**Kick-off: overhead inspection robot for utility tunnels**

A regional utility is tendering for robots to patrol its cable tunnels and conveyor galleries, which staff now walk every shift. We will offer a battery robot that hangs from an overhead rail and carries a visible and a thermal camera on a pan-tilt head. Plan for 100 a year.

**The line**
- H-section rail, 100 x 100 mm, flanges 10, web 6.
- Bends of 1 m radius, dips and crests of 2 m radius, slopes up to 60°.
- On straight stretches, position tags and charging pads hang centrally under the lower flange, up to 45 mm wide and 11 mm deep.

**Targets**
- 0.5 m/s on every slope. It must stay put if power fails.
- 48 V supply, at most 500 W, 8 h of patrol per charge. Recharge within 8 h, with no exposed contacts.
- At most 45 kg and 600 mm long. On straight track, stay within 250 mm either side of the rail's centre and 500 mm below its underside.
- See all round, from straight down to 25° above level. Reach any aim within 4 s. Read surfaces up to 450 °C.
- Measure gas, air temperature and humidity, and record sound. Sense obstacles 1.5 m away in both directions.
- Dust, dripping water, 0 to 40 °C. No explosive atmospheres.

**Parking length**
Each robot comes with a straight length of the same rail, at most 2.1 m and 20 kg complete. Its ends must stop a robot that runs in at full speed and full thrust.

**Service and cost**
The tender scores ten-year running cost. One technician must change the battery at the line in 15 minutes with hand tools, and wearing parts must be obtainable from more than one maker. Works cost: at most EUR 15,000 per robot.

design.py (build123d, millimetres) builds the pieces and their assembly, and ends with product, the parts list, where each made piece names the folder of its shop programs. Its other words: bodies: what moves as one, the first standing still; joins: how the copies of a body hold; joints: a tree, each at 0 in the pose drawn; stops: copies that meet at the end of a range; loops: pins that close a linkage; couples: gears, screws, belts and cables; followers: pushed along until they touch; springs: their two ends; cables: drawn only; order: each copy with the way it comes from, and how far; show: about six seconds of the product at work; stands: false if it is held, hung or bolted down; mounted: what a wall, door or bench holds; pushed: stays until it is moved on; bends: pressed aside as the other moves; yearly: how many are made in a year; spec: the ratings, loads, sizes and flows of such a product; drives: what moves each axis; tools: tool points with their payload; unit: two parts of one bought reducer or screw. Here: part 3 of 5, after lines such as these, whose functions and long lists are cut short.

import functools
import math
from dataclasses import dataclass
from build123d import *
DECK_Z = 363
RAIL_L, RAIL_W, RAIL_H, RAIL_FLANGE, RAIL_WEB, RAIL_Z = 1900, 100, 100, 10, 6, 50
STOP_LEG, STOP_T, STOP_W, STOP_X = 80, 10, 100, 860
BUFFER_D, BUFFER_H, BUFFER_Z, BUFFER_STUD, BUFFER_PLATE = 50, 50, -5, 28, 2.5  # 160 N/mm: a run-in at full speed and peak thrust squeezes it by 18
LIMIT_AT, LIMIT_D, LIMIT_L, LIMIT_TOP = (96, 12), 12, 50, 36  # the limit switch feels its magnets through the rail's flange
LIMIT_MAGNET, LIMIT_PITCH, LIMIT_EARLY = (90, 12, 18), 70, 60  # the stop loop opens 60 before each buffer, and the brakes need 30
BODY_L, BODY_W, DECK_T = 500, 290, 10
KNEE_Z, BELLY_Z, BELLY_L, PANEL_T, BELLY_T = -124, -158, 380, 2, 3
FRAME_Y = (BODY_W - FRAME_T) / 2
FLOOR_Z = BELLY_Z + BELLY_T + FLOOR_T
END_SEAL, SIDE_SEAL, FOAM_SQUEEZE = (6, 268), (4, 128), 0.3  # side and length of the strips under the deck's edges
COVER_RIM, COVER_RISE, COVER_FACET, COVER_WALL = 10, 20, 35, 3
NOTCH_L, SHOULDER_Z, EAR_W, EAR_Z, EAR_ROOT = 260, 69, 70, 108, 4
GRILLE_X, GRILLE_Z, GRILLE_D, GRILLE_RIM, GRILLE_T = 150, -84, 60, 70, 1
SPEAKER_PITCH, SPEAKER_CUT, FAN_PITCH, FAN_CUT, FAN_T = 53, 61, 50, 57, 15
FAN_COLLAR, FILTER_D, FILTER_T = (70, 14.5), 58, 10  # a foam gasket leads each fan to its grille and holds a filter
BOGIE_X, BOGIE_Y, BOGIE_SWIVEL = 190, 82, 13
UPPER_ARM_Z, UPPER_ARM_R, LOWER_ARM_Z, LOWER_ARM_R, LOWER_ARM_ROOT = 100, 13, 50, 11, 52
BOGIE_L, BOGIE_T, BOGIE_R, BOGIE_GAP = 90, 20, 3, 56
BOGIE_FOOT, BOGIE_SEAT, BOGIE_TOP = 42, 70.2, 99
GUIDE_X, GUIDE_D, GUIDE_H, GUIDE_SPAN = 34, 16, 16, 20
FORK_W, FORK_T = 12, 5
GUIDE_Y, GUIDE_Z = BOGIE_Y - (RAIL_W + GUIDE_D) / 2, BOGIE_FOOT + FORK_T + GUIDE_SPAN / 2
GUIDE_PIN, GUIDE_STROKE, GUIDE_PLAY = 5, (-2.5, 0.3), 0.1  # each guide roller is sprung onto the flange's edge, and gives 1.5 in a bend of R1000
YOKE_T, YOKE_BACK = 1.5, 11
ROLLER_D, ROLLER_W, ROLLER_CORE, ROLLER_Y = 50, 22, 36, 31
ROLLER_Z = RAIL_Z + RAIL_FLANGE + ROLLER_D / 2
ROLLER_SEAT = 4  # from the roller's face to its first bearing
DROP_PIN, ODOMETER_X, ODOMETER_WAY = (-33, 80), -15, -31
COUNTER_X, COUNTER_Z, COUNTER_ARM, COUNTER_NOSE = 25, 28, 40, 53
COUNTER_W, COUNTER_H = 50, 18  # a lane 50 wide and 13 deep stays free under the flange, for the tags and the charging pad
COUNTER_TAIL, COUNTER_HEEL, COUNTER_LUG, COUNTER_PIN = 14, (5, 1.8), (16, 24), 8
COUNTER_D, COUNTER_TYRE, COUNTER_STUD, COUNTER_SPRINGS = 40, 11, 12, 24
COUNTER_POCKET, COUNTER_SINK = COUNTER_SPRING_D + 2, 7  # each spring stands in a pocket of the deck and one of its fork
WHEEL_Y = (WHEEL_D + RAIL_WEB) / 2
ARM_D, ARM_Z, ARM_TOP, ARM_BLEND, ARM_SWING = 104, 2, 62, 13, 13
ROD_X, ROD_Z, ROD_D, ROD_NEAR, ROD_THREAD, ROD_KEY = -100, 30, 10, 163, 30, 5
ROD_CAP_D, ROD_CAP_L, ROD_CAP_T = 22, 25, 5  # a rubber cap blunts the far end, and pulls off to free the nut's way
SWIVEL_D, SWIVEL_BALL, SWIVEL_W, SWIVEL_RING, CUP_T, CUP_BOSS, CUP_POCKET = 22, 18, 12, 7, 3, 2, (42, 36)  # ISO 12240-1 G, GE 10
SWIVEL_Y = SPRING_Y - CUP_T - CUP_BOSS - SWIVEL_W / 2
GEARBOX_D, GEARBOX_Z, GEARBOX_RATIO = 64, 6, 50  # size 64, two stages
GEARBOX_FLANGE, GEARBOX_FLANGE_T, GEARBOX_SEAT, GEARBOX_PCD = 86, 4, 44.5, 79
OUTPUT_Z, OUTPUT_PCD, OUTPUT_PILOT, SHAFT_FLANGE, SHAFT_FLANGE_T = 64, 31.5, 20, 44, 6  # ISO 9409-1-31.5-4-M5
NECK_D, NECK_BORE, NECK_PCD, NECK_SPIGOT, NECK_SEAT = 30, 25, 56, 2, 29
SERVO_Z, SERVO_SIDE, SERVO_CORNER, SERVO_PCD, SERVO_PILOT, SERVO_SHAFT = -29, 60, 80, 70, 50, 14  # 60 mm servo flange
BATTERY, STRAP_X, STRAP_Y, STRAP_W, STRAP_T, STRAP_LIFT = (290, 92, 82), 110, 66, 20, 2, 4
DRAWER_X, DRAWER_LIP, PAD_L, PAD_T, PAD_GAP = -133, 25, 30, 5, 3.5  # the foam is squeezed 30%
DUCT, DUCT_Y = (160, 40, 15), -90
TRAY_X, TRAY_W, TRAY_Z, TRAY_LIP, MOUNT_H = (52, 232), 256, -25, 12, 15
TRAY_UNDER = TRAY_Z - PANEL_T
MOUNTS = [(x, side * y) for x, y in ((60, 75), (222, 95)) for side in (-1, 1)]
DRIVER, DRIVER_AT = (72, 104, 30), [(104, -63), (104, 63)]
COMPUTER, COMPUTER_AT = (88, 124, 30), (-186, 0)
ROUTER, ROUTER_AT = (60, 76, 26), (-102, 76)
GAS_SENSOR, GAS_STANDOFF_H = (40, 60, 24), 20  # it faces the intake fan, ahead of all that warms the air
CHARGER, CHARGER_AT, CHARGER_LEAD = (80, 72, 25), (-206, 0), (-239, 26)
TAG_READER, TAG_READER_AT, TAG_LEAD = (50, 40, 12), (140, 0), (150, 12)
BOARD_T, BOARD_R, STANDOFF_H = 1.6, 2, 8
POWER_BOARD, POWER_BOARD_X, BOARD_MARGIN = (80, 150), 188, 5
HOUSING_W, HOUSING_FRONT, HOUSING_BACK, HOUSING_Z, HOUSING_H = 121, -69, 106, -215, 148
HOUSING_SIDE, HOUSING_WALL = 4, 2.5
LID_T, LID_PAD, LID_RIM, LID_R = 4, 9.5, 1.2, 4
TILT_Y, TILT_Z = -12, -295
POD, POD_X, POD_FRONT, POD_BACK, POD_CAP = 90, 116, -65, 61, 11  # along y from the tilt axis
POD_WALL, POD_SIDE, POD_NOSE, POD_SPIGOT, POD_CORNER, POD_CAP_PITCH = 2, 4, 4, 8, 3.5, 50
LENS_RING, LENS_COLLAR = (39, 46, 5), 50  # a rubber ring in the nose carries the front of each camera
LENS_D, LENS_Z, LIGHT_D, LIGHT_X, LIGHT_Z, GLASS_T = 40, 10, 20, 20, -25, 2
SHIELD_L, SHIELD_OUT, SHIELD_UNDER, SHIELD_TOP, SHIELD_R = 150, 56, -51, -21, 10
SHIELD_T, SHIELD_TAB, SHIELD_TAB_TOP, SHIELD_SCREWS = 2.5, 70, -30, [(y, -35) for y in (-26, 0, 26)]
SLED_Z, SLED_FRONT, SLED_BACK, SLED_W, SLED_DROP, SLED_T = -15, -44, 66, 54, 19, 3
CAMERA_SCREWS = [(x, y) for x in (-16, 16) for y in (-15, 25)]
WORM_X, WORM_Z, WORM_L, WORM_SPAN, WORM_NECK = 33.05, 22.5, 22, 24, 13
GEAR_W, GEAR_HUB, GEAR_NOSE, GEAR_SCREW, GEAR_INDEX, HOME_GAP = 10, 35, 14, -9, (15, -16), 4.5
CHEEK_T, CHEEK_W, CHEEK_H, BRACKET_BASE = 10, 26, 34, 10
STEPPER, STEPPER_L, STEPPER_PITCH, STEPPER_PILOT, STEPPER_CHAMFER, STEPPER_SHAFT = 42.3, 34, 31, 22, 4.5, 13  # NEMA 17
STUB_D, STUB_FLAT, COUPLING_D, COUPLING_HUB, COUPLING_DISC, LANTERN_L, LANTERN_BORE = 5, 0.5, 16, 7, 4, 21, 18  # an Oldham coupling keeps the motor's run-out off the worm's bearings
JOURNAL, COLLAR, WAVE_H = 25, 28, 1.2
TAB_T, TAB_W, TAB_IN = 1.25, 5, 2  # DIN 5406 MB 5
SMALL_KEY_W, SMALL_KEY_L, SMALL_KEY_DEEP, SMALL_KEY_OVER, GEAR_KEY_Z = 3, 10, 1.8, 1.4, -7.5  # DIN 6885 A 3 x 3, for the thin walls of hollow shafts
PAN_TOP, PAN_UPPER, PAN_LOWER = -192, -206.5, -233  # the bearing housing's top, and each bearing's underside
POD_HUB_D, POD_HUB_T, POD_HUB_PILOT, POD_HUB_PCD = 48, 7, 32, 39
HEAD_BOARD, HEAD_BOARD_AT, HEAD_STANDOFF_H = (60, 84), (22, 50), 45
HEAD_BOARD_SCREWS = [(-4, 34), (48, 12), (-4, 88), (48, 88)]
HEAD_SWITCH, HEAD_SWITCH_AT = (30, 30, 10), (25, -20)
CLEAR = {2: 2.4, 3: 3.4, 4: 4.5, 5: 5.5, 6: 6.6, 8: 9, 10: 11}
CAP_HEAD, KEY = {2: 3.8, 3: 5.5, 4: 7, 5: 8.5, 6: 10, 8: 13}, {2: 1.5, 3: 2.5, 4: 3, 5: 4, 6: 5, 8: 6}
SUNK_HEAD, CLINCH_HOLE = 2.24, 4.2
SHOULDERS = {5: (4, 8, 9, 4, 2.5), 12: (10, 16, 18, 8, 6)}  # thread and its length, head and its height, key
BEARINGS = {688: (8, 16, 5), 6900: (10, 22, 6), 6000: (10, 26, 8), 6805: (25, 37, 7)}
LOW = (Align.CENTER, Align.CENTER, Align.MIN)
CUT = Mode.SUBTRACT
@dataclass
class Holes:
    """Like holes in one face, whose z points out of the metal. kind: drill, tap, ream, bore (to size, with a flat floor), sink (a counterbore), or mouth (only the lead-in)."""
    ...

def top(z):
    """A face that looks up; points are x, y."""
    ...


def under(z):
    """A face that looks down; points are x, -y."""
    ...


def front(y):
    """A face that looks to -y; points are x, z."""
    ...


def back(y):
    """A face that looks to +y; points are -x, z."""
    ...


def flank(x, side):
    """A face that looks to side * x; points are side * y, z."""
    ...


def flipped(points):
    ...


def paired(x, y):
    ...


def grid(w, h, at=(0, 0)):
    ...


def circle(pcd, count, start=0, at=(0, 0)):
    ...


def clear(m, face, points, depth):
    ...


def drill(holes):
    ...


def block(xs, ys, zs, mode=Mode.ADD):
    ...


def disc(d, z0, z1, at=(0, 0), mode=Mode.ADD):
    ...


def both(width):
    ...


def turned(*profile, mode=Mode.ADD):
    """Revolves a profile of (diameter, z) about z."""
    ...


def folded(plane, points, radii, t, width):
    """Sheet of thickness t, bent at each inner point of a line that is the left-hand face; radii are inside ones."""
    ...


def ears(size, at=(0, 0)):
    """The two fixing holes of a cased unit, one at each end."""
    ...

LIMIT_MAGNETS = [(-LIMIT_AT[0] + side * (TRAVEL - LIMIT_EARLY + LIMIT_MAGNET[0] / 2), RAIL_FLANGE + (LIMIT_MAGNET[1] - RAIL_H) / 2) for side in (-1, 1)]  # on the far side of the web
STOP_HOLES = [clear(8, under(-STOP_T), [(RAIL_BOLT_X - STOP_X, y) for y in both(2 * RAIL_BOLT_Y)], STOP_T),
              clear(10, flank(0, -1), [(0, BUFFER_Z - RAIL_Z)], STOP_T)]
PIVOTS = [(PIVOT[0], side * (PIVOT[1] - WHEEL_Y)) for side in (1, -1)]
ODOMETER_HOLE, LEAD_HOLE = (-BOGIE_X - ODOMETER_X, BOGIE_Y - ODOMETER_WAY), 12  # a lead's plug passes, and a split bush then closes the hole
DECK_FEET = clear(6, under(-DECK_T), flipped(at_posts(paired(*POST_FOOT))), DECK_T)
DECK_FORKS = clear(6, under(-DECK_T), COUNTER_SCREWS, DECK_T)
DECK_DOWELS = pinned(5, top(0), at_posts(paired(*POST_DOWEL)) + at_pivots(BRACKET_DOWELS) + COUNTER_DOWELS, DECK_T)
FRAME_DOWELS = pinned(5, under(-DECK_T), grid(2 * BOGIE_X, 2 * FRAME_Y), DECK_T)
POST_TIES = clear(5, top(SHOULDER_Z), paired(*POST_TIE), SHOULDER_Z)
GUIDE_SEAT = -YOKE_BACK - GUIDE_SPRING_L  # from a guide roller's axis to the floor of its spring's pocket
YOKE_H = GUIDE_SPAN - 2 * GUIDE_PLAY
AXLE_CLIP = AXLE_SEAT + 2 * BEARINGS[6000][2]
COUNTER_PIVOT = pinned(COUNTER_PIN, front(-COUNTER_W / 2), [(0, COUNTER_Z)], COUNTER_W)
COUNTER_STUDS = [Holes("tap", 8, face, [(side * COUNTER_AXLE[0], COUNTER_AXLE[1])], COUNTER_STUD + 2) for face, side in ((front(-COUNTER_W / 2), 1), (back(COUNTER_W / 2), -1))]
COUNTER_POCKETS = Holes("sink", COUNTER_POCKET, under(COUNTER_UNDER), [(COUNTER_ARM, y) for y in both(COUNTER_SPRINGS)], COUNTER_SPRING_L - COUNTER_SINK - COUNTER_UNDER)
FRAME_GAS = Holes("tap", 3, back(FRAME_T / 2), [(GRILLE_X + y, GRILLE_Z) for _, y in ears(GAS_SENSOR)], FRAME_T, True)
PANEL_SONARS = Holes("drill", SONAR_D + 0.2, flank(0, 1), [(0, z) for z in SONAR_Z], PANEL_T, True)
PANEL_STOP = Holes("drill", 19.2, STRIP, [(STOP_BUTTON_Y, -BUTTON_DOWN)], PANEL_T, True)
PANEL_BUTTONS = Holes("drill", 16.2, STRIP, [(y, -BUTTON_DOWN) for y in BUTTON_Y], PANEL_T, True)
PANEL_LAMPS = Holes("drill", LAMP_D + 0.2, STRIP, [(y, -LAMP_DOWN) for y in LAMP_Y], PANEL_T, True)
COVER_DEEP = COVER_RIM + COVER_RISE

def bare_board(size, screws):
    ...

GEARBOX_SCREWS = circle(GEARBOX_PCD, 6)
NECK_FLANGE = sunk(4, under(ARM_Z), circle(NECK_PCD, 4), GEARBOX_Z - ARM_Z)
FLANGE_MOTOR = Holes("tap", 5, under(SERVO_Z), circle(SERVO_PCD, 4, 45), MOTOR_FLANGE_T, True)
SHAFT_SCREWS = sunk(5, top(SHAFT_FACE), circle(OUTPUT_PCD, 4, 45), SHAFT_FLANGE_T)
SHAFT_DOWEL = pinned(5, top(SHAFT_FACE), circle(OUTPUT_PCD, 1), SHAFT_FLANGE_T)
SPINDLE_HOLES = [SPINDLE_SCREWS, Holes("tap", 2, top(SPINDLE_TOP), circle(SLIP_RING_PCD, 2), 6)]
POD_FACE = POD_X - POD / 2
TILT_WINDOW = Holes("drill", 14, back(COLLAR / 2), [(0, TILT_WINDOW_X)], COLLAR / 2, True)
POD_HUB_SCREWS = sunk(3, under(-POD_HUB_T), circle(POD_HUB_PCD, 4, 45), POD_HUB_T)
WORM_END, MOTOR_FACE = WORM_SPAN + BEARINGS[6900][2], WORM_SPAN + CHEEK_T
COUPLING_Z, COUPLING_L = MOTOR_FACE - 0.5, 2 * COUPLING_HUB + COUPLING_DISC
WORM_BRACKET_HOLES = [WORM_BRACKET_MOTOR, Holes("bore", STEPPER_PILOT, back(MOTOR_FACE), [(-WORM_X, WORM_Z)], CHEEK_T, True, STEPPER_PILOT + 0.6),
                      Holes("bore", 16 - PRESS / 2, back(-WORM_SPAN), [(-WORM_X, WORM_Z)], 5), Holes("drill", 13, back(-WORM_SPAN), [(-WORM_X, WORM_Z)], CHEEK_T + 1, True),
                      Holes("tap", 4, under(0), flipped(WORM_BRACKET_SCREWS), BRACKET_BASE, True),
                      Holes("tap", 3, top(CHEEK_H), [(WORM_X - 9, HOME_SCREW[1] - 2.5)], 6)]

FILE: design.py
def pod_holes(side):
    """side: 1 for the pod at +x, which holds the thermal camera, -1 for the other."""
    inner = flank(-side * POD / 2, -side)
    windows = [(LENS_D, [(0, LENS_Z)])] + [(LIGHT_D, paired(LIGHT_X, LIGHT_Z))] * (side < 0)
    return {"cap": clear(3, top(POD / 2), paired(POD_CAP_PITCH / 2, POD_BACK - POD_SPIGOT / 2 - 0.5), POD_WALL + 0.5),
            "pilot": Holes("bore", POD_HUB_PILOT, inner, [(0, 0)], POD_SIDE, True),
            "hub": Holes("tap", 3, inner, POD_HUB_SCREWS.points + SHIELD_SCREWS, POD_SIDE, True),
            **{f"seat {d}": Holes("bore", d + 0.2, front(POD_FRONT), at, GLASS_T) for d, at in windows},
            **{f"window {d}": Holes("bore", d - 4, front(POD_FRONT + GLASS_T), at, POD_NOSE - GLASS_T, True) for d, at in windows}}


POD_ROOM = (POD - POD_WALL - POD_SIDE, POD - 2 * POD_WALL - 1)
POD_ROOM_X = (POD_SIDE - POD_WALL) / 2
POD_MOUTH = (POD - 2 * POD_SIDE + 1, POD_ROOM[1] + 1)  # milled into the casting


def pod_shell(side, end=POD_BACK):
    nose = POD_FRONT + POD_NOSE
    with BuildPart() as shell:
        block(both(POD), (POD_FRONT, end), both(POD))
        with BuildSketch(front(nose)):
            with Locations((side * POD_ROOM_X, 0)):
                RectangleRounded(*POD_ROOM, POD_CORNER)
        extrude(amount=POD_FRONT - end, mode=CUT)
        fillet(shell.edges().filter_by_position(Axis.Y, nose - 0.1, nose + 0.1), 1)
        with BuildSketch(back(nose)):
            with Locations((0, LENS_Z)):
                Circle(LENS_COLLAR / 2)
                Circle(LENS_RING[1] / 2 + 0.1, mode=CUT)
        extrude(amount=LENS_RING[2])
    return shell.part


def pod(side, holes):
    shell = pod_shell(side)
    with BuildPart() as case:
        add(shell)
        with BuildSketch(back(POD_BACK)):
            RectangleRounded(*POD_MOUTH, POD_CORNER)
        extrude(amount=-POD_SPIGOT - 0.5, mode=CUT)
        drill(holes)
    return case.part


def make_camera_pod(holes=pod_holes(-1).values()):
    return pod(-1, holes)


def make_thermal_pod(holes=pod_holes(1).values()):
    return pod(1, holes)


CAP_SLOPE, POD_CAP_WELL, POD_PLUG = 30, 10, [side - 0.2 for side in POD_MOUTH]
SLED_SCREWS = paired(7, SLED_Z - 13)
POD_CAP_HOLES = [Holes("tap", 3, front(SLED_BACK - POD_BACK - 6), SLED_SCREWS, 7),
                 Holes("tap", 3, top(POD_PLUG[1] / 2), paired(POD_CAP_PITCH / 2, -POD_SPIGOT / 2 - 0.5), 4.5, True)]


@functools.cache
def make_pod_cap(holes=POD_CAP_HOLES):
    with BuildPart() as cap:
        with BuildSketch(back(0)):
            Rectangle(POD, POD)
        extrude(amount=0.5)
        extrude(cap.faces().sort_by(Axis.Y)[-1], POD_CAP - 0.5, taper=CAP_SLOPE)
        with BuildSketch(front(0)):  # spigot, pocket and a pad for the sled
            RectangleRounded(*POD_PLUG, POD_CORNER + 0.5)
        extrude(amount=POD_SPIGOT)
        with BuildSketch(front(-POD_SPIGOT)):
            RectangleRounded(POD_PLUG[0] - 9, POD_PLUG[1] - 9, 6.5)
        extrude(amount=-POD_SPIGOT - (SLED_BACK - POD_BACK - 6), mode=CUT)
        with BuildSketch(front(SLED_BACK - POD_BACK - 6)):
            with Locations((0, 6.5)):
                RectangleRounded(POD_PLUG[0] - 9, 57, 6.5)
        extrude(amount=-POD_CAP_WELL, mode=CUT)
        drill(holes)
    return cap.part


SHIELD_LINE = [(-POD / 2, SHIELD_TAB_TOP), (-POD / 2, SHIELD_UNDER + SHIELD_T), (SHIELD_OUT - SHIELD_T, SHIELD_UNDER + SHIELD_T), (SHIELD_OUT - SHIELD_T, SHIELD_TOP)]
SHIELD_FIXING = clear(3, flank(-POD / 2 - SHIELD_T, -1), SHIELD_SCREWS, SHIELD_T)


@functools.cache
def make_shield():
    with BuildPart() as shield:
        folded(Plane.XZ, SHIELD_LINE, [SHIELD_T, SHIELD_R - SHIELD_T], SHIELD_T, SHIELD_L)
        for side in (-1, 1):  # leaves the fixing tab
            block((-POD, SHIELD_T - POD / 2), (side * SHIELD_TAB / 2, side * SHIELD_L), (SHIELD_UNDER, 0), CUT)
        drill([SHIELD_FIXING])
    return shield.part


SLED_END = SLED_BACK - 6
SLED_LINE = [(SLED_FRONT, SLED_Z - SLED_DROP), (SLED_FRONT, SLED_Z), (SLED_END, SLED_Z), (SLED_END, SLED_Z - SLED_DROP)]
SLED_FIXING = clear(3, front(SLED_END - SLED_T), SLED_SCREWS, SLED_T)
SLED_CAMERA = clear(3, under(SLED_Z - SLED_T), flipped(CAMERA_SCREWS), SLED_T)
SLED_LIGHTS = clear(3, back(SLED_FRONT + SLED_T), paired(LIGHT_X, LIGHT_Z), SLED_T)


@functools.cache
def make_sled():  # the cap holds it behind, and the lens ring carries the camera in front
    with BuildPart() as sled:
        folded(Plane.YZ, SLED_LINE, [SLED_T] * 2, SLED_T, SLED_W)
        block(both(26), (SLED_FRONT, SLED_FRONT + 2 * SLED_T + 2), (SLED_Z - SLED_DROP, SLED_Z), CUT)
        drill([SLED_FIXING, SLED_CAMERA, SLED_LIGHTS])
    return sled.part


HEAD_BOARD_HOLES = [(x - HEAD_BOARD_AT[0], HEAD_BOARD_AT[1] - y) for x, y in HEAD_BOARD_SCREWS]


def make_head_board():
    return bare_board(HEAD_BOARD, HEAD_BOARD_HOLES)


# ---------------------------------------------------------------- standard parts


def hex_socket(af, z, depth):
    with BuildSketch(top(z), mode=Mode.PRIVATE) as key:
        RegularPolygon(af / 2, 6, major_radius=False)
    extrude(key.sketch, -depth, mode=CUT)


@functools.cache
def make_cap_screw(m, length):  # ISO 4762
    with BuildPart() as screw:
        turned((0, -length), (0.8 * m, -length), (m, 0.1 * m - length), (m, 0), (CAP_HEAD[m], 0), (CAP_HEAD[m], 0.9 * m), (CAP_HEAD[m] - 0.2 * m, m), (0, m))
        hex_socket(KEY[m], m, 0.55 * m)
    return screw.part


@functools.cache
def make_sunk_screw(m, length):  # ISO 10642
    with BuildPart() as screw:
        turned((0, -length), (0.8 * m, -length), (m, 0.1 * m - length), (m, (1 - SUNK_HEAD) * m / 2), (SUNK_HEAD * m, 0), (0, 0))
        hex_socket(0.62 * m, 0, 0.44 * m)
    return screw.part


@functools.cache
def make_button_screw(m, length):  # ISO 7380
    with BuildPart() as screw:
        turned((0, -length), (0.8 * m, -length), (m, 0.1 * m - length), (m, 0), (1.9 * m, 0), (1.9 * m, 0.08 * m), (1.55 * m, 0.32 * m), (0.8 * m, 0.55 * m), (0, 0.55 * m))
        hex_socket(0.62 * m, 0.55 * m, 0.35 * m)
    return screw.part


@functools.cache
def make_set_screw(m, length):  # ISO 4026
    with BuildPart() as screw:
        turned((0, -length), (0.76 * m, -length), (m, 0.12 * m - length), (m, 0), (0, 0))
        hex_socket(m / 2, 0, 0.39 * length)
    return screw.part


@functools.cache
def make_shoulder_screw(d, length):  # ISO 7379; the shoulder's end seats on z = 0
    m, tip, head, height, key = SHOULDERS[d]
    with BuildPart() as screw:
        turned((0, -tip), (0.85 * m, -tip), (m, 0.08 * m - tip), (m, 0), (d - 0.03, 0), (d - 0.03, length), (head, length), (head, length + 0.9 * height), (head - 0.2 * height, length + height), (0, length + height))
        hex_socket(key, length + height, 0.6 * height)
    return screw.part


def make_thumb_screw():  # DIN 464, M4 x 8; its knurl is left off
    with BuildPart() as screw:
        turned((0, -8), (3.2, -8), (4, -7.6), (4, 0), (8, 0), (8, 6), (16, 6), (16, 9.1), (15.2, 9.5), (0, 9.5))
    return screw.part


def make_ring_nut():  # DIN 981 KM 5
    with BuildPart() as nut:
        turned((JOURNAL, 0), (32, 0), (38, 1.7), (38, 7), (JOURNAL, 7))
        with PolarLocations(38 / 2, 4):
            Box(4, 5, 7, align=LOW, mode=CUT)
    return nut.part


def make_tab_washer(cone=32, d=42, tabs=13, lean=25):  # DIN 5406 MB 5, as it sits with one tab bent into the nut
    rise = (d - cone) / 2 * math.tan(math.radians(lean))
    with BuildPart() as washer:
        turned((JOURNAL + 0.1, 0), (cone, 0), (d, rise), (d, rise + TAB_T), (cone, TAB_T), (JOURNAL + 0.1, TAB_T))
        with BuildSketch():
            Circle(d)
            Circle(cone / 2, mode=CUT)
            with PolarLocations(d / 2, tabs - 1, 180 + 360 / tabs, 360 - 360 / tabs):
                Rectangle(d - cone + 2, TAB_W, mode=CUT)
        extrude(amount=d, mode=CUT)
        block((JOURNAL / 2 - TAB_IN, JOURNAL / 2 + 1), both(TAB_W), (0, TAB_T))
        block((1 - cone / 2, -17.1 - TAB_T), both(TAB_W - 0.2), (0, TAB_T))
        block((-17.1, -17.1 - TAB_T), both(TAB_W - 0.2), (0, 5))
    return washer.part


def make_wave_washer(bore=25.4, d=28.6, t=0.4, waves=4):  # at its working height; free, it is 2 high
    rise = (WAVE_H - t) / 2
    rim = lambda across: Edge.make_spline([(x, y, rise + rise * math.cos(waves * math.atan2(y, x))) for x, y in circle(across, 12 * waves)], periodic=True)
    with BuildPart() as washer:
        extrude(Face.make_surface_from_curves(rim(bore), rim(d)), amount=t, dir=(0, 0, 1))
    return washer.part


@functools.cache
def make_swivel_ball():  # its bore is drawn with the play of the h9 rod
    with BuildPart() as ball:
        Sphere(SWIVEL_BALL / 2)
        block(both(SWIVEL_D), both(SWIVEL_D), both(SWIVEL_W), Mode.INTERSECT)
        disc(ROD_D + 0.04, *both(SWIVEL_W), mode=CUT)
    return ball.part


@functools.cache
def make_swivel_ring():
    with BuildPart() as ring:
        disc(SWIVEL_D, *both(SWIVEL_RING))
        Sphere(SWIVEL_BALL / 2 + 0.02, mode=CUT)
    return ring.part


def hexagon(af, z0, z1):
    with BuildSketch(top(z0), mode=Mode.PRIVATE) as flats:
        RegularPolygon(af / 2, 6, major_radius=False)
    extrude(flats.sketch, z1 - z0)


@functools.cache
def make_nut(m, af, h, collar=0):  # ISO 4032, ISO 4035; ISO 10511 with a collar
    with BuildPart() as nut:
        hexagon(af, 0, h)
        turned((0, 0), (af, 0), (1.16 * af, 0.06 * af), (1.16 * af, h - 0.06 * af), (af, h), (0, h), mode=Mode.INTERSECT)
        if collar:
            turned((0, h), (af - 1, h), (af - 1, h + collar - 1), (af - 3.2, h + collar), (0, h + collar))
        disc(m, 0, h + collar, mode=CUT)
    return nut.part


@functools.cache
def make_dowel(d, length):  # ISO 2338
    with BuildPart() as pin:
        disc(d, 0, length)
        chamfer(pin.edges().filter_by(GeomType.CIRCLE), d / 10)
    return pin.part


@functools.cache
def make_ring(bore, d, h):
    with BuildPart() as ring:
        disc(d, 0, h)
        if bore:
            disc(bore, 0, h, mode=CUT)
    return ring.part


@functools.cache
def make_inner_ring(size):
    bore, d, w = BEARINGS[size]
    return make_ring(bore, bore + 0.32 * (d - bore), w)


@functools.cache
def make_outer_ring(size):
    bore, d, w = BEARINGS[size]
    return make_ring(bore + 0.32 * (d - bore) + 0.5, d, w)


@functools.cache
def make_bush(bore, length, flange):  # its bore comes to E10 when pressed in
    with BuildPart() as bush:
        turned((bore + 0.05, 1 - length), (bore + 1.2, 1 - length), (bore + 2, 1.8 - length), (bore + 2, 0), (flange, 0), (flange, 1), (bore + 0.6, 1), (bore + 0.05, 0.7))
    return bush.part


@functools.cache
def make_seal(d, outside, w=7):  # DIN 3760 A; the air side lies on z = 0
    h = outside - d
    with BuildPart() as seal:
        turned((d + 0.93 * h, 0), (outside, 0.1 * w), (outside, 0.9 * w), (d + 0.93 * h, w), (d + 0.74 * h, w), (d + 0.72 * h, 0.28 * w), (d + 0.6 * w, 0.28 * w), (d + 0.5 * w, 0.42 * w), (d + 0.72 * w, 0.8 * w),
               (d + 0.46 * w, 0.95 * w), (d, 0.72 * w), (d + 0.41 * w, 0.28 * w), (d + 0.44 * w, 0))
    return seal.part


@functools.cache
def make_shaft_circlip(groove, t, width, lug):  # DIN 471
    with BuildPart() as clip:
        with BuildSketch():
            with Locations((0, 0.2 * width)):
                Circle(groove / 2 + 0.8 * width)
            with Locations((0, -groove / 2 - lug / 2 + 0.8)):
                Rectangle(2.5 * lug, lug)
            Circle(groove / 2, mode=CUT)
            Rectangle(0.7 * lug, groove, align=(Align.CENTER, Align.MAX), mode=CUT)
        extrude(amount=t)
    return clip.part


@functools.cache
def make_bore_circlip():  # DIN 472, 26 x 1.2
    with BuildPart() as clip:
        with BuildSketch():
            Circle(13.6)
            with Locations((0, -0.55)):
                Circle(11.4, mode=CUT)
            with Locations(*paired(4.2, -11)):
                Circle(1.7)
            Circle(13.6, mode=Mode.INTERSECT)
            Rectangle(5, 20, align=(Align.CENTER, Align.MAX), mode=CUT)
        extrude(amount=1.2)
    return clip.part


@functools.cache
def make_key(width, length):  # DIN 6885 A
    with BuildPart() as key:
        with BuildSketch():
            SlotOverall(length, width)
        extrude(amount=width)
        chamfer(key.faces().sort_by(Axis.Z)[0].edges() + key.faces().sort_by(Axis.Z)[-1].edges(), 0.2)
    return key.part


@functools.cache
def make_insert():
    with BuildPart() as insert:
        turned((4, -6), (5, -6), (5, 0), (4, 0))
    return insert.part


@functools.cache
def make_standoff(length):
    with BuildPart() as standoff:
        hexagon(5.5, 0, length)
        disc(3, -LID_T, 0)
        disc(3, length - 6, length, mode=CUT)
    return standoff.part


@functools.cache
def make_rubber_mount():
    with BuildPart() as mount:
        disc(15, 0, MOUNT_H)
        disc(4, -DECK_T, 0)
        disc(4, MOUNT_H, MOUNT_H + DECK_T)
    return mount.part


@functools.cache
def make_clinch_nut():
    with BuildPart() as nut:
        turned((3, -0.9), (CLINCH_HOLE, -0.9), (CLINCH_HOLE, 0), (6.3, 0), (6.3, 1.5), (3, 1.5))
    return nut.part


BUFFER_BUSH = (15.6, 11)


@functools.cache
def make_buffer():
    with BuildPart() as buffer:
        disc(BUFFER_D, BUFFER_PLATE, BUFFER_H - BUFFER_PLATE)
        disc(BUFFER_BUSH[0] + 0.02, BUFFER_H - BUFFER_BUSH[1] - 0.02, BUFFER_H, mode=CUT)
    return buffer.part


@functools.cache
def make_buffer_foot():
    with BuildPart() as foot:
        turned((0, -BUFFER_STUD), (7.6, -BUFFER_STUD), (10, 1.2 - BUFFER_STUD), (10, 0), (BUFFER_D - 0.6, 0), (BUFFER_D - 0.6, BUFFER_PLATE), (0, BUFFER_PLATE))
    return foot.part


@functools.cache
def make_buffer_plate():  # it spreads the blow of the deck's edge over the rubber
    with BuildPart() as plate:
        disc(BUFFER_D - 0.6, BUFFER_H - BUFFER_PLATE, BUFFER_H)
        disc(BUFFER_BUSH[0], BUFFER_H - BUFFER_BUSH[1], BUFFER_H)
        disc(10, BUFFER_H - 10, BUFFER_H, mode=CUT)
    return plate.part


@functools.cache
def make_guide_roller():  # the tyre with the outer rings of its two bearings
    with BuildPart() as roller:
        disc(GUIDE_D, *both(GUIDE_H))
        chamfer(roller.edges().filter_by(GeomType.CIRCLE), 0.5)
        disc(8.1, *both(GUIDE_H), mode=CUT)
    return roller.part

@functools.cache
def make_guide_sleeve():  # their inner rings and the spacer between them
    with BuildPart() as sleeve:
        end, lip = YOKE_H / 2 - YOKE_T - 0.02, GUIDE_H / 2 + 0.05
        turned((GUIDE_PIN, -end), (9.5, -end), (9.5, -lip), (8, -lip), (8, lip), (9.5, lip), (9.5, end), (GUIDE_PIN, end))
    return sleeve.part


GUIDE_GRIP = GUIDE_SPAN / 2 + FORK_T + GUIDE_PLAY


@functools.cache
def make_guide_pin():
    with BuildPart() as pin:
        z = GUIDE_GRIP
        turned((0, -z - 2), (8, -z - 2), (9, -z - 1.5), (9, -z), (GUIDE_PIN, -z), (GUIDE_PIN, z), (4, z), (4, z + 0.75), (GUIDE_PIN, z + 0.75), (GUIDE_PIN, z + 1.6), (4.2, z + 2), (0, z + 2))
    return pin.part


@functools.cache
def make_guide_clip():  # DIN 6799 4
    with BuildPart() as clip:
        with BuildSketch():
            Circle(4.5)
            Circle(2, mode=CUT)
            Rectangle(3.34, 9, align=(Align.CENTER, Align.MAX), mode=CUT)
        extrude(amount=0.7)
    return clip.part


@functools.cache
def make_counter_roller():  # the tyre with its bearing's outer ring
    with BuildPart() as roller:
        disc(COUNTER_D, 1, 1 + COUNTER_TYRE)
        fillet(roller.edges().filter_by(GeomType.CIRCLE), 1)
        turned((0, 0), (20, 0), (20, 3), (12.5, 3), (12.5, 10), (20, 10), (20, 1 + COUNTER_TYRE), (0, 1 + COUNTER_TYRE), mode=CUT)
    return roller.part


@functools.cache
def make_counter_stud():  # with the inner ring
    with BuildPart() as stud:
        turned((0, -COUNTER_STUD), (6.4, -COUNTER_STUD), (8, 0.8 - COUNTER_STUD), (8, 0), (14, 0), (14, 2.95), (12.4, 2.95), (12.4, 10.05), (14, 10.05), (14, 1 + COUNTER_TYRE), (0, 1 + COUNTER_TYRE))
        hex_socket(5, 1 + COUNTER_TYRE, 4)
    return stud.part


COUPLING_TONGUE = (4, 1.8)
COUPLING_SET = Holes("drill", 3, back(COUPLING_D / 2), [(0, COUPLING_HUB / 2)], (COUPLING_D - STUB_D) / 2 + 1)


@functools.cache
def make_coupling_hub():
    with BuildPart() as hub:
        disc(COUPLING_D, 0, COUPLING_HUB + COUPLING_TONGUE[1])
        for side in (-1, 1):
            block(both(COUPLING_D), (side * COUPLING_TONGUE[0] / 2, side * COUPLING_D), (COUPLING_HUB, COUPLING_L), CUT)
        disc(STUB_D, 0, COUPLING_HUB, mode=CUT)
        disc(STUB_D + 1, COUPLING_HUB, COUPLING_L, mode=CUT)
        drill([COUPLING_SET])
    return hub.part


@functools.cache
def make_coupling_disc():
    with BuildPart() as middle:
        disc(COUPLING_D, 0, COUPLING_DISC)
        disc(STUB_D + 1, 0, COUPLING_DISC, mode=CUT)
        block(both(COUPLING_D), both(COUPLING_TONGUE[0]), (0, COUPLING_TONGUE[1]), CUT)
        block(both(COUPLING_TONGUE[0]), both(COUPLING_D), (COUPLING_DISC - COUPLING_TONGUE[1], COUPLING_DISC), CUT)
    return middle.part


# ---------------------------------------------------------------- bought units

SERVO_STACK, SERVO_BRAKE, SERVO_L, SERVO_EAR = -56, -82, -101, 7
SERVO_LEADS = (-49, -92)


def servo_length(z0, z1):
    with BuildSketch(top(z0), mode=Mode.PRIVATE) as section:
        Rectangle(SERVO_SIDE, SERVO_SIDE)
        with Locations(*circle(SERVO_PCD + 10, 4, 45)):
            Circle(10, mode=CUT)
    extrude(section.sketch, z1 - z0)


@functools.cache
def make_servo_stator():
    with BuildPart() as stator:
        with BuildSketch():
            Rectangle(SERVO_SIDE, SERVO_SIDE)
            Circle(SERVO_CORNER / 2, mode=Mode.INTERSECT)
            with Locations(*FLANGE_MOTOR.points):
                Circle(CLEAR[5] / 2, mode=CUT)
        extrude(amount=-SERVO_EAR)
        servo_length(-SERVO_EAR, SERVO_STACK)
        disc(SERVO_PILOT, 0, 3)
        block((SERVO_SIDE / 2, SERVO_SIDE / 2 + 10), both(22), (SERVO_LEADS[0] - 7, SERVO_LEADS[0] + 7))
        disc(SERVO_SHAFT + 0.1, SERVO_STACK, 3, mode=CUT)
        disc(30, -45, -12, mode=CUT)
    return stator.part


@functools.cache
def make_servo_brake():
    with BuildPart() as brake:
        servo_length(SERVO_STACK, SERVO_BRAKE)
        disc(SERVO_SHAFT + 0.1, SERVO_STACK, SERVO_BRAKE, mode=CUT)
    return brake.part


@functools.cache
def make_servo_encoder():
    with BuildPart() as encoder:
        servo_length(SERVO_BRAKE, SERVO_L)
        block((SERVO_SIDE / 2, SERVO_SIDE / 2 + 10), both(18), (SERVO_LEADS[1] - 6, SERVO_LEADS[1] + 6))
        disc(SERVO_SHAFT + 2, SERVO_BRAKE, SERVO_BRAKE - 10, mode=CUT)
    return encoder.part


@functools.cache
def make_servo_rotor():
    with BuildPart() as rotor:
        disc(SERVO_SHAFT, SERVO_BRAKE - 8, 30)
        disc(29, -44.8, -12.2)
        block((0, SERVO_SHAFT / 2 + 2), both(5), (8, 28))  # its key
    return rotor.part


GEARBOX_H, GEARBOX_ROOM = ARM_TOP - GEARBOX_Z, 50
GEARBOX_FIXING = clear(4, under(GEARBOX_SEAT - GEARBOX_FLANGE_T - GEARBOX_Z), GEARBOX_SCREWS, GEARBOX_FLANGE_T)
GEARBOX_THREADS = Holes("drill", 4, under(0), NECK_FLANGE.points, 8)


@functools.cache
def make_gearbox_case():
    d, seat, foot = GEARBOX_D - 0.04, GEARBOX_SEAT - GEARBOX_Z, GEARBOX_SEAT - GEARBOX_FLANGE_T - GEARBOX_Z
    with BuildPart() as case:
        turned((24.1, NECK_SPIGOT + 0.5), (NECK_D, NECK_SPIGOT + 0.5), (NECK_D, 0), (d, 0), (d, foot), (GEARBOX_FLANGE, foot), (GEARBOX_FLANGE, seat), (d, seat), (d, GEARBOX_H - 0.5), (d - 1, GEARBOX_H),
               (40.1, GEARBOX_H), (40.1, GEARBOX_H - 6), (GEARBOX_ROOM, GEARBOX_H - 6), (GEARBOX_ROOM, 10), (24.1, 10))
        drill([GEARBOX_FIXING, GEARBOX_THREADS])
    return case.part


@functools.cache
def make_gearbox_input():  # a keyed hub for the motor's shaft; neck and flange are its motor adapter
    with BuildPart() as sun:
        turned((SERVO_SHAFT, -26), (24, -26), (24, 10.2), (28, 10.2), (28, 12.8), (9, 12.8), (9, 20.8), (0, 20.8), (0, -2), (SERVO_SHAFT, -2))
        block((0, SERVO_SHAFT / 2 + 2.3), both(5), (-26, -2), CUT)
    return sun.part


@functools.cache
def make_gearbox_output():
    face = OUTPUT_Z - GEARBOX_Z
    with BuildPart() as carrier:
        turned((10, 13), (GEARBOX_ROOM - 1, 13), (GEARBOX_ROOM - 1, GEARBOX_H - 6.2), (40, GEARBOX_H - 6.2), (40, face), (OUTPUT_PILOT, face), (OUTPUT_PILOT, face - 3), (0, face - 3), (0, 21), (10, 21))
        drill([Holes("drill", 5, top(face), SHAFT_SCREWS.points, 9), Holes("ream", 5, top(face), SHAFT_DOWEL.points, 6)])
    return carrier.part


def stepper_length(z0, z1):
    with BuildSketch(top(z0), mode=Mode.PRIVATE) as section:
        Rectangle(STEPPER, STEPPER)
        chamfer(section.vertices(), STEPPER_CHAMFER)
    extrude(section.sketch, z1 - z0)


@functools.cache
def make_stepper_stator():
    with BuildPart() as stator:
        stepper_length(0, -STEPPER_L)
        disc(STEPPER_PILOT - 0.04, 0, 2)
        disc(5.1, -8, 2, mode=CUT)
        block((-STEPPER / 2 - 5, -STEPPER / 2), both(14), (2 - STEPPER_L, 9 - STEPPER_L))
        drill([Holes("drill", 3, top(0), grid(STEPPER_PITCH, STEPPER_PITCH), 4.5)])
    return stator.part


@functools.cache
def make_stepper_shaft():
    with BuildPart() as shaft:
        disc(STUB_D, -7.8, STEPPER_SHAFT)
        block(both(STUB_D), (-STUB_D, STUB_FLAT - STUB_D / 2), (3, STEPPER_SHAFT), CUT)
    return shaft.part


HOME_AT = WORM_BRACKET_HOLES[-1].points[0]


@functools.cache
def make_home_switch():
    with BuildPart() as switch:
        with BuildSketch():
            with BuildLine():
                Line(HOME_AT, GEAR_INDEX)
            trace(line_width=4)
            with Locations(HOME_AT):
                Circle(4)
                Circle(CLEAR[3] / 2, mode=CUT)
            with Locations(GEAR_INDEX):
                Circle(2)
        extrude(amount=3)
        disc(4, WORM_Z + GEAR_W / 2 + HOME_GAP - CHEEK_H, 0, GEAR_INDEX)
    return switch.part


def make_slip_ring_stator():
    with BuildPart() as stator:
        turned((0, 2), (29, 2), (29, 0), (15.5, 0), (15.5, -30), (6.1, -30), (6.1, -26), (11, -26), (11, -10), (0, -10))
        drill([clear(2, top(2), SPINDLE_HOLES[1].points, 2)])
    return stator.part


def make_slip_ring_rotor():
    with BuildPart() as rotor:
        disc(6, -38, -10.2)
        disc(10.8, -25.9, -10.2)
    return rotor.part


CAMERA_BACK, CAMERA_SOCKETS, SOCKET_H = 44, {"supply": -5, "network": 5}, 2


def camera(width, height, nose):
    barrel = LENS_RING[0] + 1
    with BuildPart() as case:
        block(both(width), (nose, CAMERA_BACK), (SLED_Z, SLED_Z + height))
        fillet(case.edges().filter_by(Axis.Y).group_by(Axis.Z)[-1], 4)
        with Locations(front(nose)):
            disc(barrel, 0, nose - POD_FRONT - POD_NOSE - 1, (0, LENS_Z))
            disc(barrel - 8, nose - POD_FRONT - POD_NOSE - 3, nose - POD_FRONT, (0, LENS_Z), CUT)
        for z in CAMERA_SOCKETS.values():
            block(both(12), (CAMERA_BACK, CAMERA_BACK + SOCKET_H), (z - 3, z + 3))
        drill([Holes("drill", 3, under(SLED_Z), flipped(CAMERA_SCREWS), 6)])
    return case.part


def make_zoom_camera():
    return camera(50, 52, -36)


def make_thermal_camera():
    return camera(44, 47, -24)


SWITCH_SOCKETS = {"slip ring": (-8, 8), "camera": (-8, -8), "thermal": (8, -8), "supply": (8, 8)}


def make_ethernet_switch():
    with BuildPart() as switch:
        Box(*HEAD_SWITCH, align=LOW)
        with Locations(*[(*at, HEAD_SWITCH[2]) for at in SWITCH_SOCKETS.values()]):
            Box(8, 4, SOCKET_H, align=LOW)
    return switch.part


@functools.cache
def make_light():
    with BuildPart() as light:
        turned((3, 0), (12, 0), (18, 10), (18, 16), (0, 16), (0, 6), (3, 6))
    return light.part


def cased(size, sockets=()):
    """A unit in a case, with a fixing ear at each end and sockets (x, y, width) on its lid."""
    with BuildPart() as case:
        with BuildSketch():
            RectangleRounded(size[0], size[1], 3)
        extrude(amount=size[2])
        with BuildSketch():
            RectangleRounded(size[0] - 10, size[1] + 20, 3)
            with Locations(*ears(size)):
                Circle(CLEAR[3] / 2, mode=CUT)
        extrude(amount=2)
        for x, y, w in sockets:
            block((x - w / 2, x + w / 2), (y - 4, y + 4), (size[2], size[2] + SOCKET_H))
    return case.part


DRIVER_SOCKETS = {"supply": (0, -3, 16), "bus": (0, 12, 10), "encoder": (0, 25, 12), "motor": (0, 40, 20)}
COMPUTER_SOCKETS = {"supply": (30, 54, 12), "network": (30, -54, 14), "upper sonar": (-6, 24, 10), "lower sonar": (-6, 38, 10), "gas": (8, 54, 10), "odometer": (-14, -54, 10),
                    "near speaker": (-14, 54, 8), "far speaker": (8, -54, 8), "battery": (-32, -54, 10)}
ROUTER_SOCKETS = {"computer": (-18, 8, 14), "head": (18, 8, 14), "antenna": (0, -28, 7)}


@functools.cache
def make_servo_driver():
    return cased(DRIVER, DRIVER_SOCKETS.values())


def make_computer():
    return cased(COMPUTER, COMPUTER_SOCKETS.values())


def make_router():
    return cased(ROUTER, ROUTER_SOCKETS.values())


def make_gas_sensor():
    return cased(GAS_SENSOR, [(0, 0, 10)])


def make_charger():
    return cased(CHARGER)


def make_tag_reader():
    return cased(TAG_READER)


BATTERY_LEAD_Z, BATTERY_SOCKETS = 50, {"main": (-25, 18), "gauge": (25, 10)}  # y and width; both face the rear opening


def make_battery():
    with BuildPart() as pack:
        block(both(BATTERY[0]), both(BATTERY[1]), (0, BATTERY[2]))
        fillet(pack.edges().filter_by(Axis.Z), 5)
        for y, width in BATTERY_SOCKETS.values():
            block((-BATTERY[0] / 2 - 4, 0), (y - width / 2, y + width / 2), (BATTERY_LEAD_Z - 5, BATTERY_LEAD_Z + 5))
    return pack.part


@functools.cache
def make_speaker():
    with BuildPart() as speaker:
        with BuildSketch():
            RectangleRounded(66, 66, 6.5)
            with GridLocations(SPEAKER_PITCH, SPEAKER_PITCH, 2, 2):
                Circle(1.8, mode=CUT)
        extrude(amount=0.8)
        turned((0, -33), (45, -33), (45, -19), (51, -19), (59.8, 0), (0, 0))
        turned((0, -10), (19, -13), (56, 0.8), (0, 0.8), mode=CUT)
    return speaker.part


@functools.cache
def make_fan_frame():  # it blows toward its struts
    with BuildPart() as frame:
        with BuildSketch():
            RectangleRounded(60, 60, 4)
            Circle(FAN_CUT / 2, mode=CUT)
            with GridLocations(FAN_PITCH, FAN_PITCH, 2, 2):
                Circle(2.15, mode=CUT)
        extrude(amount=FAN_T)
        disc(28, 0, 2)
        block(both(FAN_CUT + 1), both(4), (0, 2))
        block(both(4), both(FAN_CUT + 1), (0, 2))
    return frame.part


@functools.cache
def make_fan_rotor():
    with BuildPart() as rotor:
        disc(28, 2, FAN_T - 0.5)
        with PolarLocations(20, 7):
            with Locations(Location((0, 0, 8.5), (40, 0, 0))):
                Box(14, 14, 1)
    return rotor.part


def make_grommet():
    with BuildPart() as grommet:
        turned((5, 1.5), (LEAD_HOLE + 3, 1.5), (LEAD_HOLE + 3, 0), (LEAD_HOLE, 0), (LEAD_HOLE, -PANEL_T), (LEAD_HOLE + 3, -PANEL_T), (LEAD_HOLE + 3, -PANEL_T - 1.5), (5, -PANEL_T - 1.5))
    return grommet.part


def make_cable_bush():
    with BuildPart() as bush:
        turned((11, 0), (11, -4.5), (TILT_WINDOW.d, -4.5), (TILT_WINDOW.d, 0), (16, 0), (16, 1.5), (13, 1.5))
    return bush.part


@functools.cache
def make_deck_bush():  # its membrane closes on the lead
    with BuildPart() as bush:
        turned((5, -DECK_T), (LEAD_HOLE, -DECK_T), (LEAD_HOLE, 0), (LEAD_HOLE + 2, 0), (LEAD_HOLE + 2, 1), (6, 1), (5, 0))
    return bush.part


def make_cable_duct():
    with BuildPart() as duct:
        block(both(DUCT[0]), both(DUCT[1]), (0, DUCT[2]))
        block(both(DUCT[0]), both(DUCT[1] - 2), (1, DUCT[2]), CUT)
    return duct.part


@functools.cache
def make_battery_pad():
    with BuildPart() as pad:
        block(both(STRAP_W), both(PAD_L), (-PAD_T, 0))
    return pad.part


@functools.cache
def make_foam_strip(side, length):  # as sold, before it is squeezed
    with BuildPart() as strip:
        block((side * (FOAM_SQUEEZE - 1), side * FOAM_SQUEEZE), both(length), (-side, 0))
    return strip.part


@functools.cache
def make_fan_collar():  # as sold, before it is squeezed
    with BuildPart() as collar:
        with BuildSketch():
            RectangleRounded(FAN_COLLAR[0], FAN_COLLAR[0], 10)
            Circle(FILTER_D / 2, mode=CUT)
            with GridLocations(FAN_PITCH, FAN_PITCH, 2, 2):
                Circle(4.5, mode=CUT)
        extrude(amount=FAN_COLLAR[1])
    return collar.part


def make_rod_cap():  # the rod's end lies on z = 0
    with BuildPart() as cap:
        disc(ROD_CAP_D, ROD_CAP_T - ROD_CAP_L, ROD_CAP_T)
        fillet(cap.edges().filter_by(GeomType.CIRCLE).sort_by(Axis.Z)[-1], 4)
        disc(ROD_D, ROD_CAP_T - ROD_CAP_L, 0, mode=CUT)
    return cap.part


def make_antenna():
    with BuildPart() as antenna:
        block(both(90), both(20), (0, 2))
    return antenna.part


def make_odometer_sensor():
    with BuildPart() as sensor:
        turned((0, 0), (7, 0), (8, 0.5), (8, 40), (5, 40), (5, 44), (0, 44))
    return sensor.part


def make_limit_switch():
    with BuildPart() as switch:
        disc(LIMIT_D, -LIMIT_L, 0)
        chamfer(switch.edges().filter_by(GeomType.CIRCLE), 0.6)
    return switch.part


LIMIT_FIXING = clear(4, top(LIMIT_MAGNET[2] - 4), paired(LIMIT_PITCH / 2, 0), LIMIT_MAGNET[2] - 4)


@functools.cache
def make_limit_magnet():
    with BuildPart() as magnet:
        Box(*LIMIT_MAGNET, align=LOW)
        drill([LIMIT_FIXING, Holes("sink", CAP_HEAD[4] + 0.5, top(LIMIT_MAGNET[2]), LIMIT_FIXING.points, 4)])
    return magnet.part


@functools.cache
def make_panel_body(barrel, head, head_h, thread, depth, recess=0):
    """A button, lamp or sensor whose head seats on the panel's front at z = 0."""
    with BuildPart() as body:
        turned((0, -depth), (barrel - 2, -depth), (barrel - 2, -thread), (barrel, -thread), (barrel, 0), (head, 0), (head, head_h / 2), (head - head_h, head_h), (0, head_h))
        if recess:
            disc(recess, head_h - 4.5, head_h, mode=CUT)
    return body.part


@functools.cache
def make_panel_nut(barrel, af):
    with BuildPart() as nut:
        hexagon(af, -PANEL_T - 3, -PANEL_T)
        disc(barrel, -PANEL_T - 3, 0, mode=CUT)
    return nut.part


# ---------------------------------------------------------------- places


def on(frames, *places):
    """Each place in each frame, frame by frame."""
    return [frame * place for frame in frames for place in places]


def up(z):
    return Pos(0, 0, z)


FLIP, HALF_TURN = Rot(180, 0, 0), Rot(0, 0, 180)
DECK = [up(DECK_Z)]
SIDES = on(DECK, Location(), HALF_TURN)  # near and far, or front and rear
STOPS, ENDS = on(SIDES, Pos(STOP_X, 0, RAIL_Z)), on(SIDES, Pos(BODY_L / 2, 0, 0))
CORNERS = on(SIDES, Pos(-BOGIE_X, -BOGIE_Y), Pos(BOGIE_X, -BOGIE_Y))
AXLES = on(CORNERS, back(BOGIE_T / 2).location * Pos(0, ROLLER_Z))
ROLLERS = on(AXLES, up(ROLLER_Y - BOGIE_T / 2))
FORKS = on(SIDES[::-1], Pos(COUNTER_X, 0))
COUNTERS = on(FORKS, *(seat for holes in COUNTER_STUDS for seat in holes.seats()))
GUIDES = on(CORNERS, *(Pos(x, y, GUIDE_Z) for x, y in paired(GUIDE_X, GUIDE_Y)))
BUFFERS, RAIL = on(STOPS, *STOP_HOLES[1].seats()), on(DECK, up(RAIL_Z + RAIL_H / 2))
LIMITS = on(RAIL, *(back(RAIL_WEB / 2).location * Pos(at) for at in LIMIT_MAGNETS))
ODOMETER = AXLES[3] * Pos(-ODOMETER_X, 0)
DRIVES = on(DECK, Pos(0, -WHEEL_Y), Pos(0, WHEEL_Y))
BRACKETS = on(DECK, Pos(PIVOTS[0]), Pos(PIVOTS[1]) * HALF_TURN)
GEARBOXES, SERVOS = on(DRIVES, up(GEARBOX_Z)), on(DRIVES, up(SERVO_Z))
ROD_ENDS = on(DECK, front(0).location * Pos(ROD_X, ROD_Z), back(0).location * Pos(-ROD_X, ROD_Z))
SWIVELS = on(ROD_ENDS, up(SWIVEL_Y))
FRAMES, COVERS = on(SIDES, Pos(0, -FRAME_Y)), on(SIDES, Pos(0, -BODY_W / 2))
SPEAKERS, FANS = (on(COVERS, front(0).location * Pos(x, GRILLE_Z)) for x in (GRILLE_X, -GRILLE_X))
SPEAKER_GRILLES, FAN_GRILLES = (on(frames, up(COVER_DEEP - COVER_WALL) * FLIP) for frames in (SPEAKERS, FANS))
FANS_IN_OUT = [FANS[0], FANS[1] * up(FAN_T) * FLIP]  # the near fan blows in; the far one is turned round, and blows out
SONARS = on(ENDS, *PANEL_SONARS.seats())
STOP_BUTTON, BUTTONS, LAMPS = (on(ENDS[:1], *holes.seats()) for holes in (PANEL_STOP, PANEL_BUTTONS, PANEL_LAMPS))
FLOOR = on(DECK, up(FLOOR_Z))
STRAPS = on(FLOOR, Pos(-STRAP_X, 0), Pos(STRAP_X, 0))
MOUNT_POINTS = [Pos(side * x, y) for side in (1, -1) for x, y in MOUNTS]
HUNG = lambda at, z=TRAY_UNDER: DECK[0] * Pos(*at, z) * FLIP
UNITS = {"near driver": (HUNG(DRIVER_AT[0]), DRIVER), "far driver": (HUNG(DRIVER_AT[1]) * HALF_TURN, DRIVER),
         "computer": (HUNG(COMPUTER_AT), COMPUTER), "router": (HUNG(ROUTER_AT), ROUTER),
         "gas sensor": (FRAMES[0] * FRAME_GAS.face.location * Pos(GRILLE_X, GRILLE_Z, GAS_STANDOFF_H) * Rot(0, 0, 90), GAS_SENSOR),
         "charger": (DECK[0] * Pos(CHARGER_AT), CHARGER), "tag reader": (DECK[0] * Pos(TAG_READER_AT), TAG_READER)}
POWER = [HUNG((POWER_BOARD_X, 0), TRAY_UNDER - STANDOFF_H)]
LID = on(DECK, up(HOUSING_Z))
CONTROL = [HUNG(HEAD_BOARD_AT, HOUSING_Z - LID_T - HEAD_STANDOFF_H)]
TILT = on(DECK, *(Plane((0, TILT_Y, TILT_Z), (0, 0, -1), (side, 0, 0)).location for side in (-1, 1)))  # z points to each pod
WORM_DRIVES = [DECK[0] * up(HOUSING_Z - LID_PAD) * Rot(0, 180, 0), TILT[1] * up(HOUSING_SIDE - HOUSING_W / 2)]
WHEELS, WORMS = on(WORM_DRIVES, up(WORM_Z)), on(WORM_DRIVES, back(0).location * Pos(-WORM_X, WORM_Z))
STEPPERS = [frame * front(MOTOR_FACE + LANTERN_L).location * Pos(WORM_X, WORM_Z) * Rot(0, 0, turn) for frame, turn in zip(WORM_DRIVES, (-90, 0))]
COUPLING_HUBS = on(WORMS, up(COUPLING_Z), up(COUPLING_Z + COUPLING_L) * FLIP * Rot(0, 0, 90))
TILT_CAPS, POD_HUBS = on(TILT, up(HOUSING_W / 2)), on(TILT, up(POD_FACE))
PODS = on(DECK, Pos(-POD_X, TILT_Y, TILT_Z), Pos(POD_X, TILT_Y, TILT_Z))
SHIELDS = [PODS[0] * HALF_TURN, PODS[1]]
GLASS = front(POD_FRONT + GLASS_T).location
SWITCH = DECK[0] * Pos(*HEAD_SWITCH_AT, HOUSING_Z - HOUSING_H + HOUSING_WALL)
KEY_SEAT = lambda z, side: flank(side * (JOURNAL / 2 - SMALL_KEY_DEEP), side).location * Pos(0, z) * Rot(0, 0, 90)
PAN_BEARINGS = on(DECK, up(PAN_UPPER), up(PAN_LOWER))
WORM_BEARINGS = {688: on(WORMS, up(-WORM_SPAN - BEARINGS[688][2])), 6900: on(WORMS, up(WORM_SPAN))}
ROLLER_BEARINGS = on(ROLLERS, up(ROLLER_SEAT), up(ROLLER_SEAT + BEARINGS[6000][2]))

AT = {
    "Rail": RAIL, "End stop": STOPS, "Buffer": BUFFERS, "Buffer foot": BUFFERS, "Buffer plate": BUFFERS, "Buffer nut": on(STOPS, *(seat * FLIP for seat in STOP_HOLES[1].seats(-STOP_T))),
    "Stop bolt": on(STOPS, *STOP_HOLES[0].seats()), "Stop nut": on(STOPS, *(seat * FLIP for seat in STOP_HOLES[0].seats(-STOP_T - RAIL_FLANGE))),
    "Limit magnet": LIMITS, "Limit screw": on(LIMITS, *LIMIT_FIXING.seats()),
    # carriage
    "Deck": DECK, "Post": CORNERS, "Deck dowel": on(DECK, *DECK_DOWELS.seats(-DECK_T), *FRAME_DOWELS.seats(-DECK_T)),
    "Post screw": on(DECK, *DECK_FEET.seats()), "Tie screw": on(CORNERS, *POST_TIES.seats()),
    "Bogie": CORNERS, "Bogie bush": on(CORNERS, up(BOGIE_TOP), up(BOGIE_SEAT) * FLIP),
    "Upper pivot pin": on(CORNERS, up(EAR_Z - 14)), "Lower pivot pin": on(CORNERS, up(LOWER_ARM_Z + 26) * FLIP),
    "Drop pin": on(AXLES, Pos(-DROP_PIN[0], DROP_PIN[1] - ROLLER_Z, -BOGIE_T)),
    "Roller axle": AXLES, "Axle nut": on(AXLES, up(-BOGIE_T) * FLIP), "Roller core": ROLLERS, "Roller tread": ROLLERS,
    "Roller bearing inner": ROLLER_BEARINGS, "Roller bearing outer": ROLLER_BEARINGS,
    "Roller circlip": on(ROLLERS, up(ROLLER_SEAT) * FLIP), "Axle circlip": on(AXLES, up(AXLE_CLIP)),
    "Guide roller": GUIDES, "Guide sleeve": GUIDES, "Guide yoke": GUIDES, "Guide pin": GUIDES, "Guide clip": on(GUIDES, up(GUIDE_GRIP)), "Guide spring": on(GUIDES, back(GUIDE_SEAT).location),
    "Odometer magnet": [ROLLERS[3] * FLIP], "Odometer sensor": [ODOMETER * up(ROLLER_Y - BOGIE_T / 2 - 3) * FLIP], "Odometer nut": [ODOMETER],
    "Fork base": DECK, "Fork screw": on(DECK, *DECK_FORKS.seats()), "Fork bush": on(FORKS, *(face.location * Pos(0, COUNTER_Z) for face in (front(-COUNTER_LUG[1] / 2), back(COUNTER_LUG[1] / 2)))),
    "Counter fork": FORKS, "Fork pin": on(FORKS, *COUNTER_PIVOT.seats(-COUNTER_W)), "Counter roller": COUNTERS, "Counter stud": COUNTERS,
    "Counter spring": on(FORKS, *(Pos(*at, -COUNTER_SINK) for at in COUNTER_POCKETS.points)),
    "Limit switch": on(DECK, Pos(*LIMIT_AT, LIMIT_TOP)), "Limit nut": on(DECK, Pos(LIMIT_AT)),
    # drives
    "Near arm": DRIVES[:1], "Far arm": DRIVES[1:], "Arm bush": on(BRACKETS, up(ARM_TOP), up(ARM_Z) * FLIP),
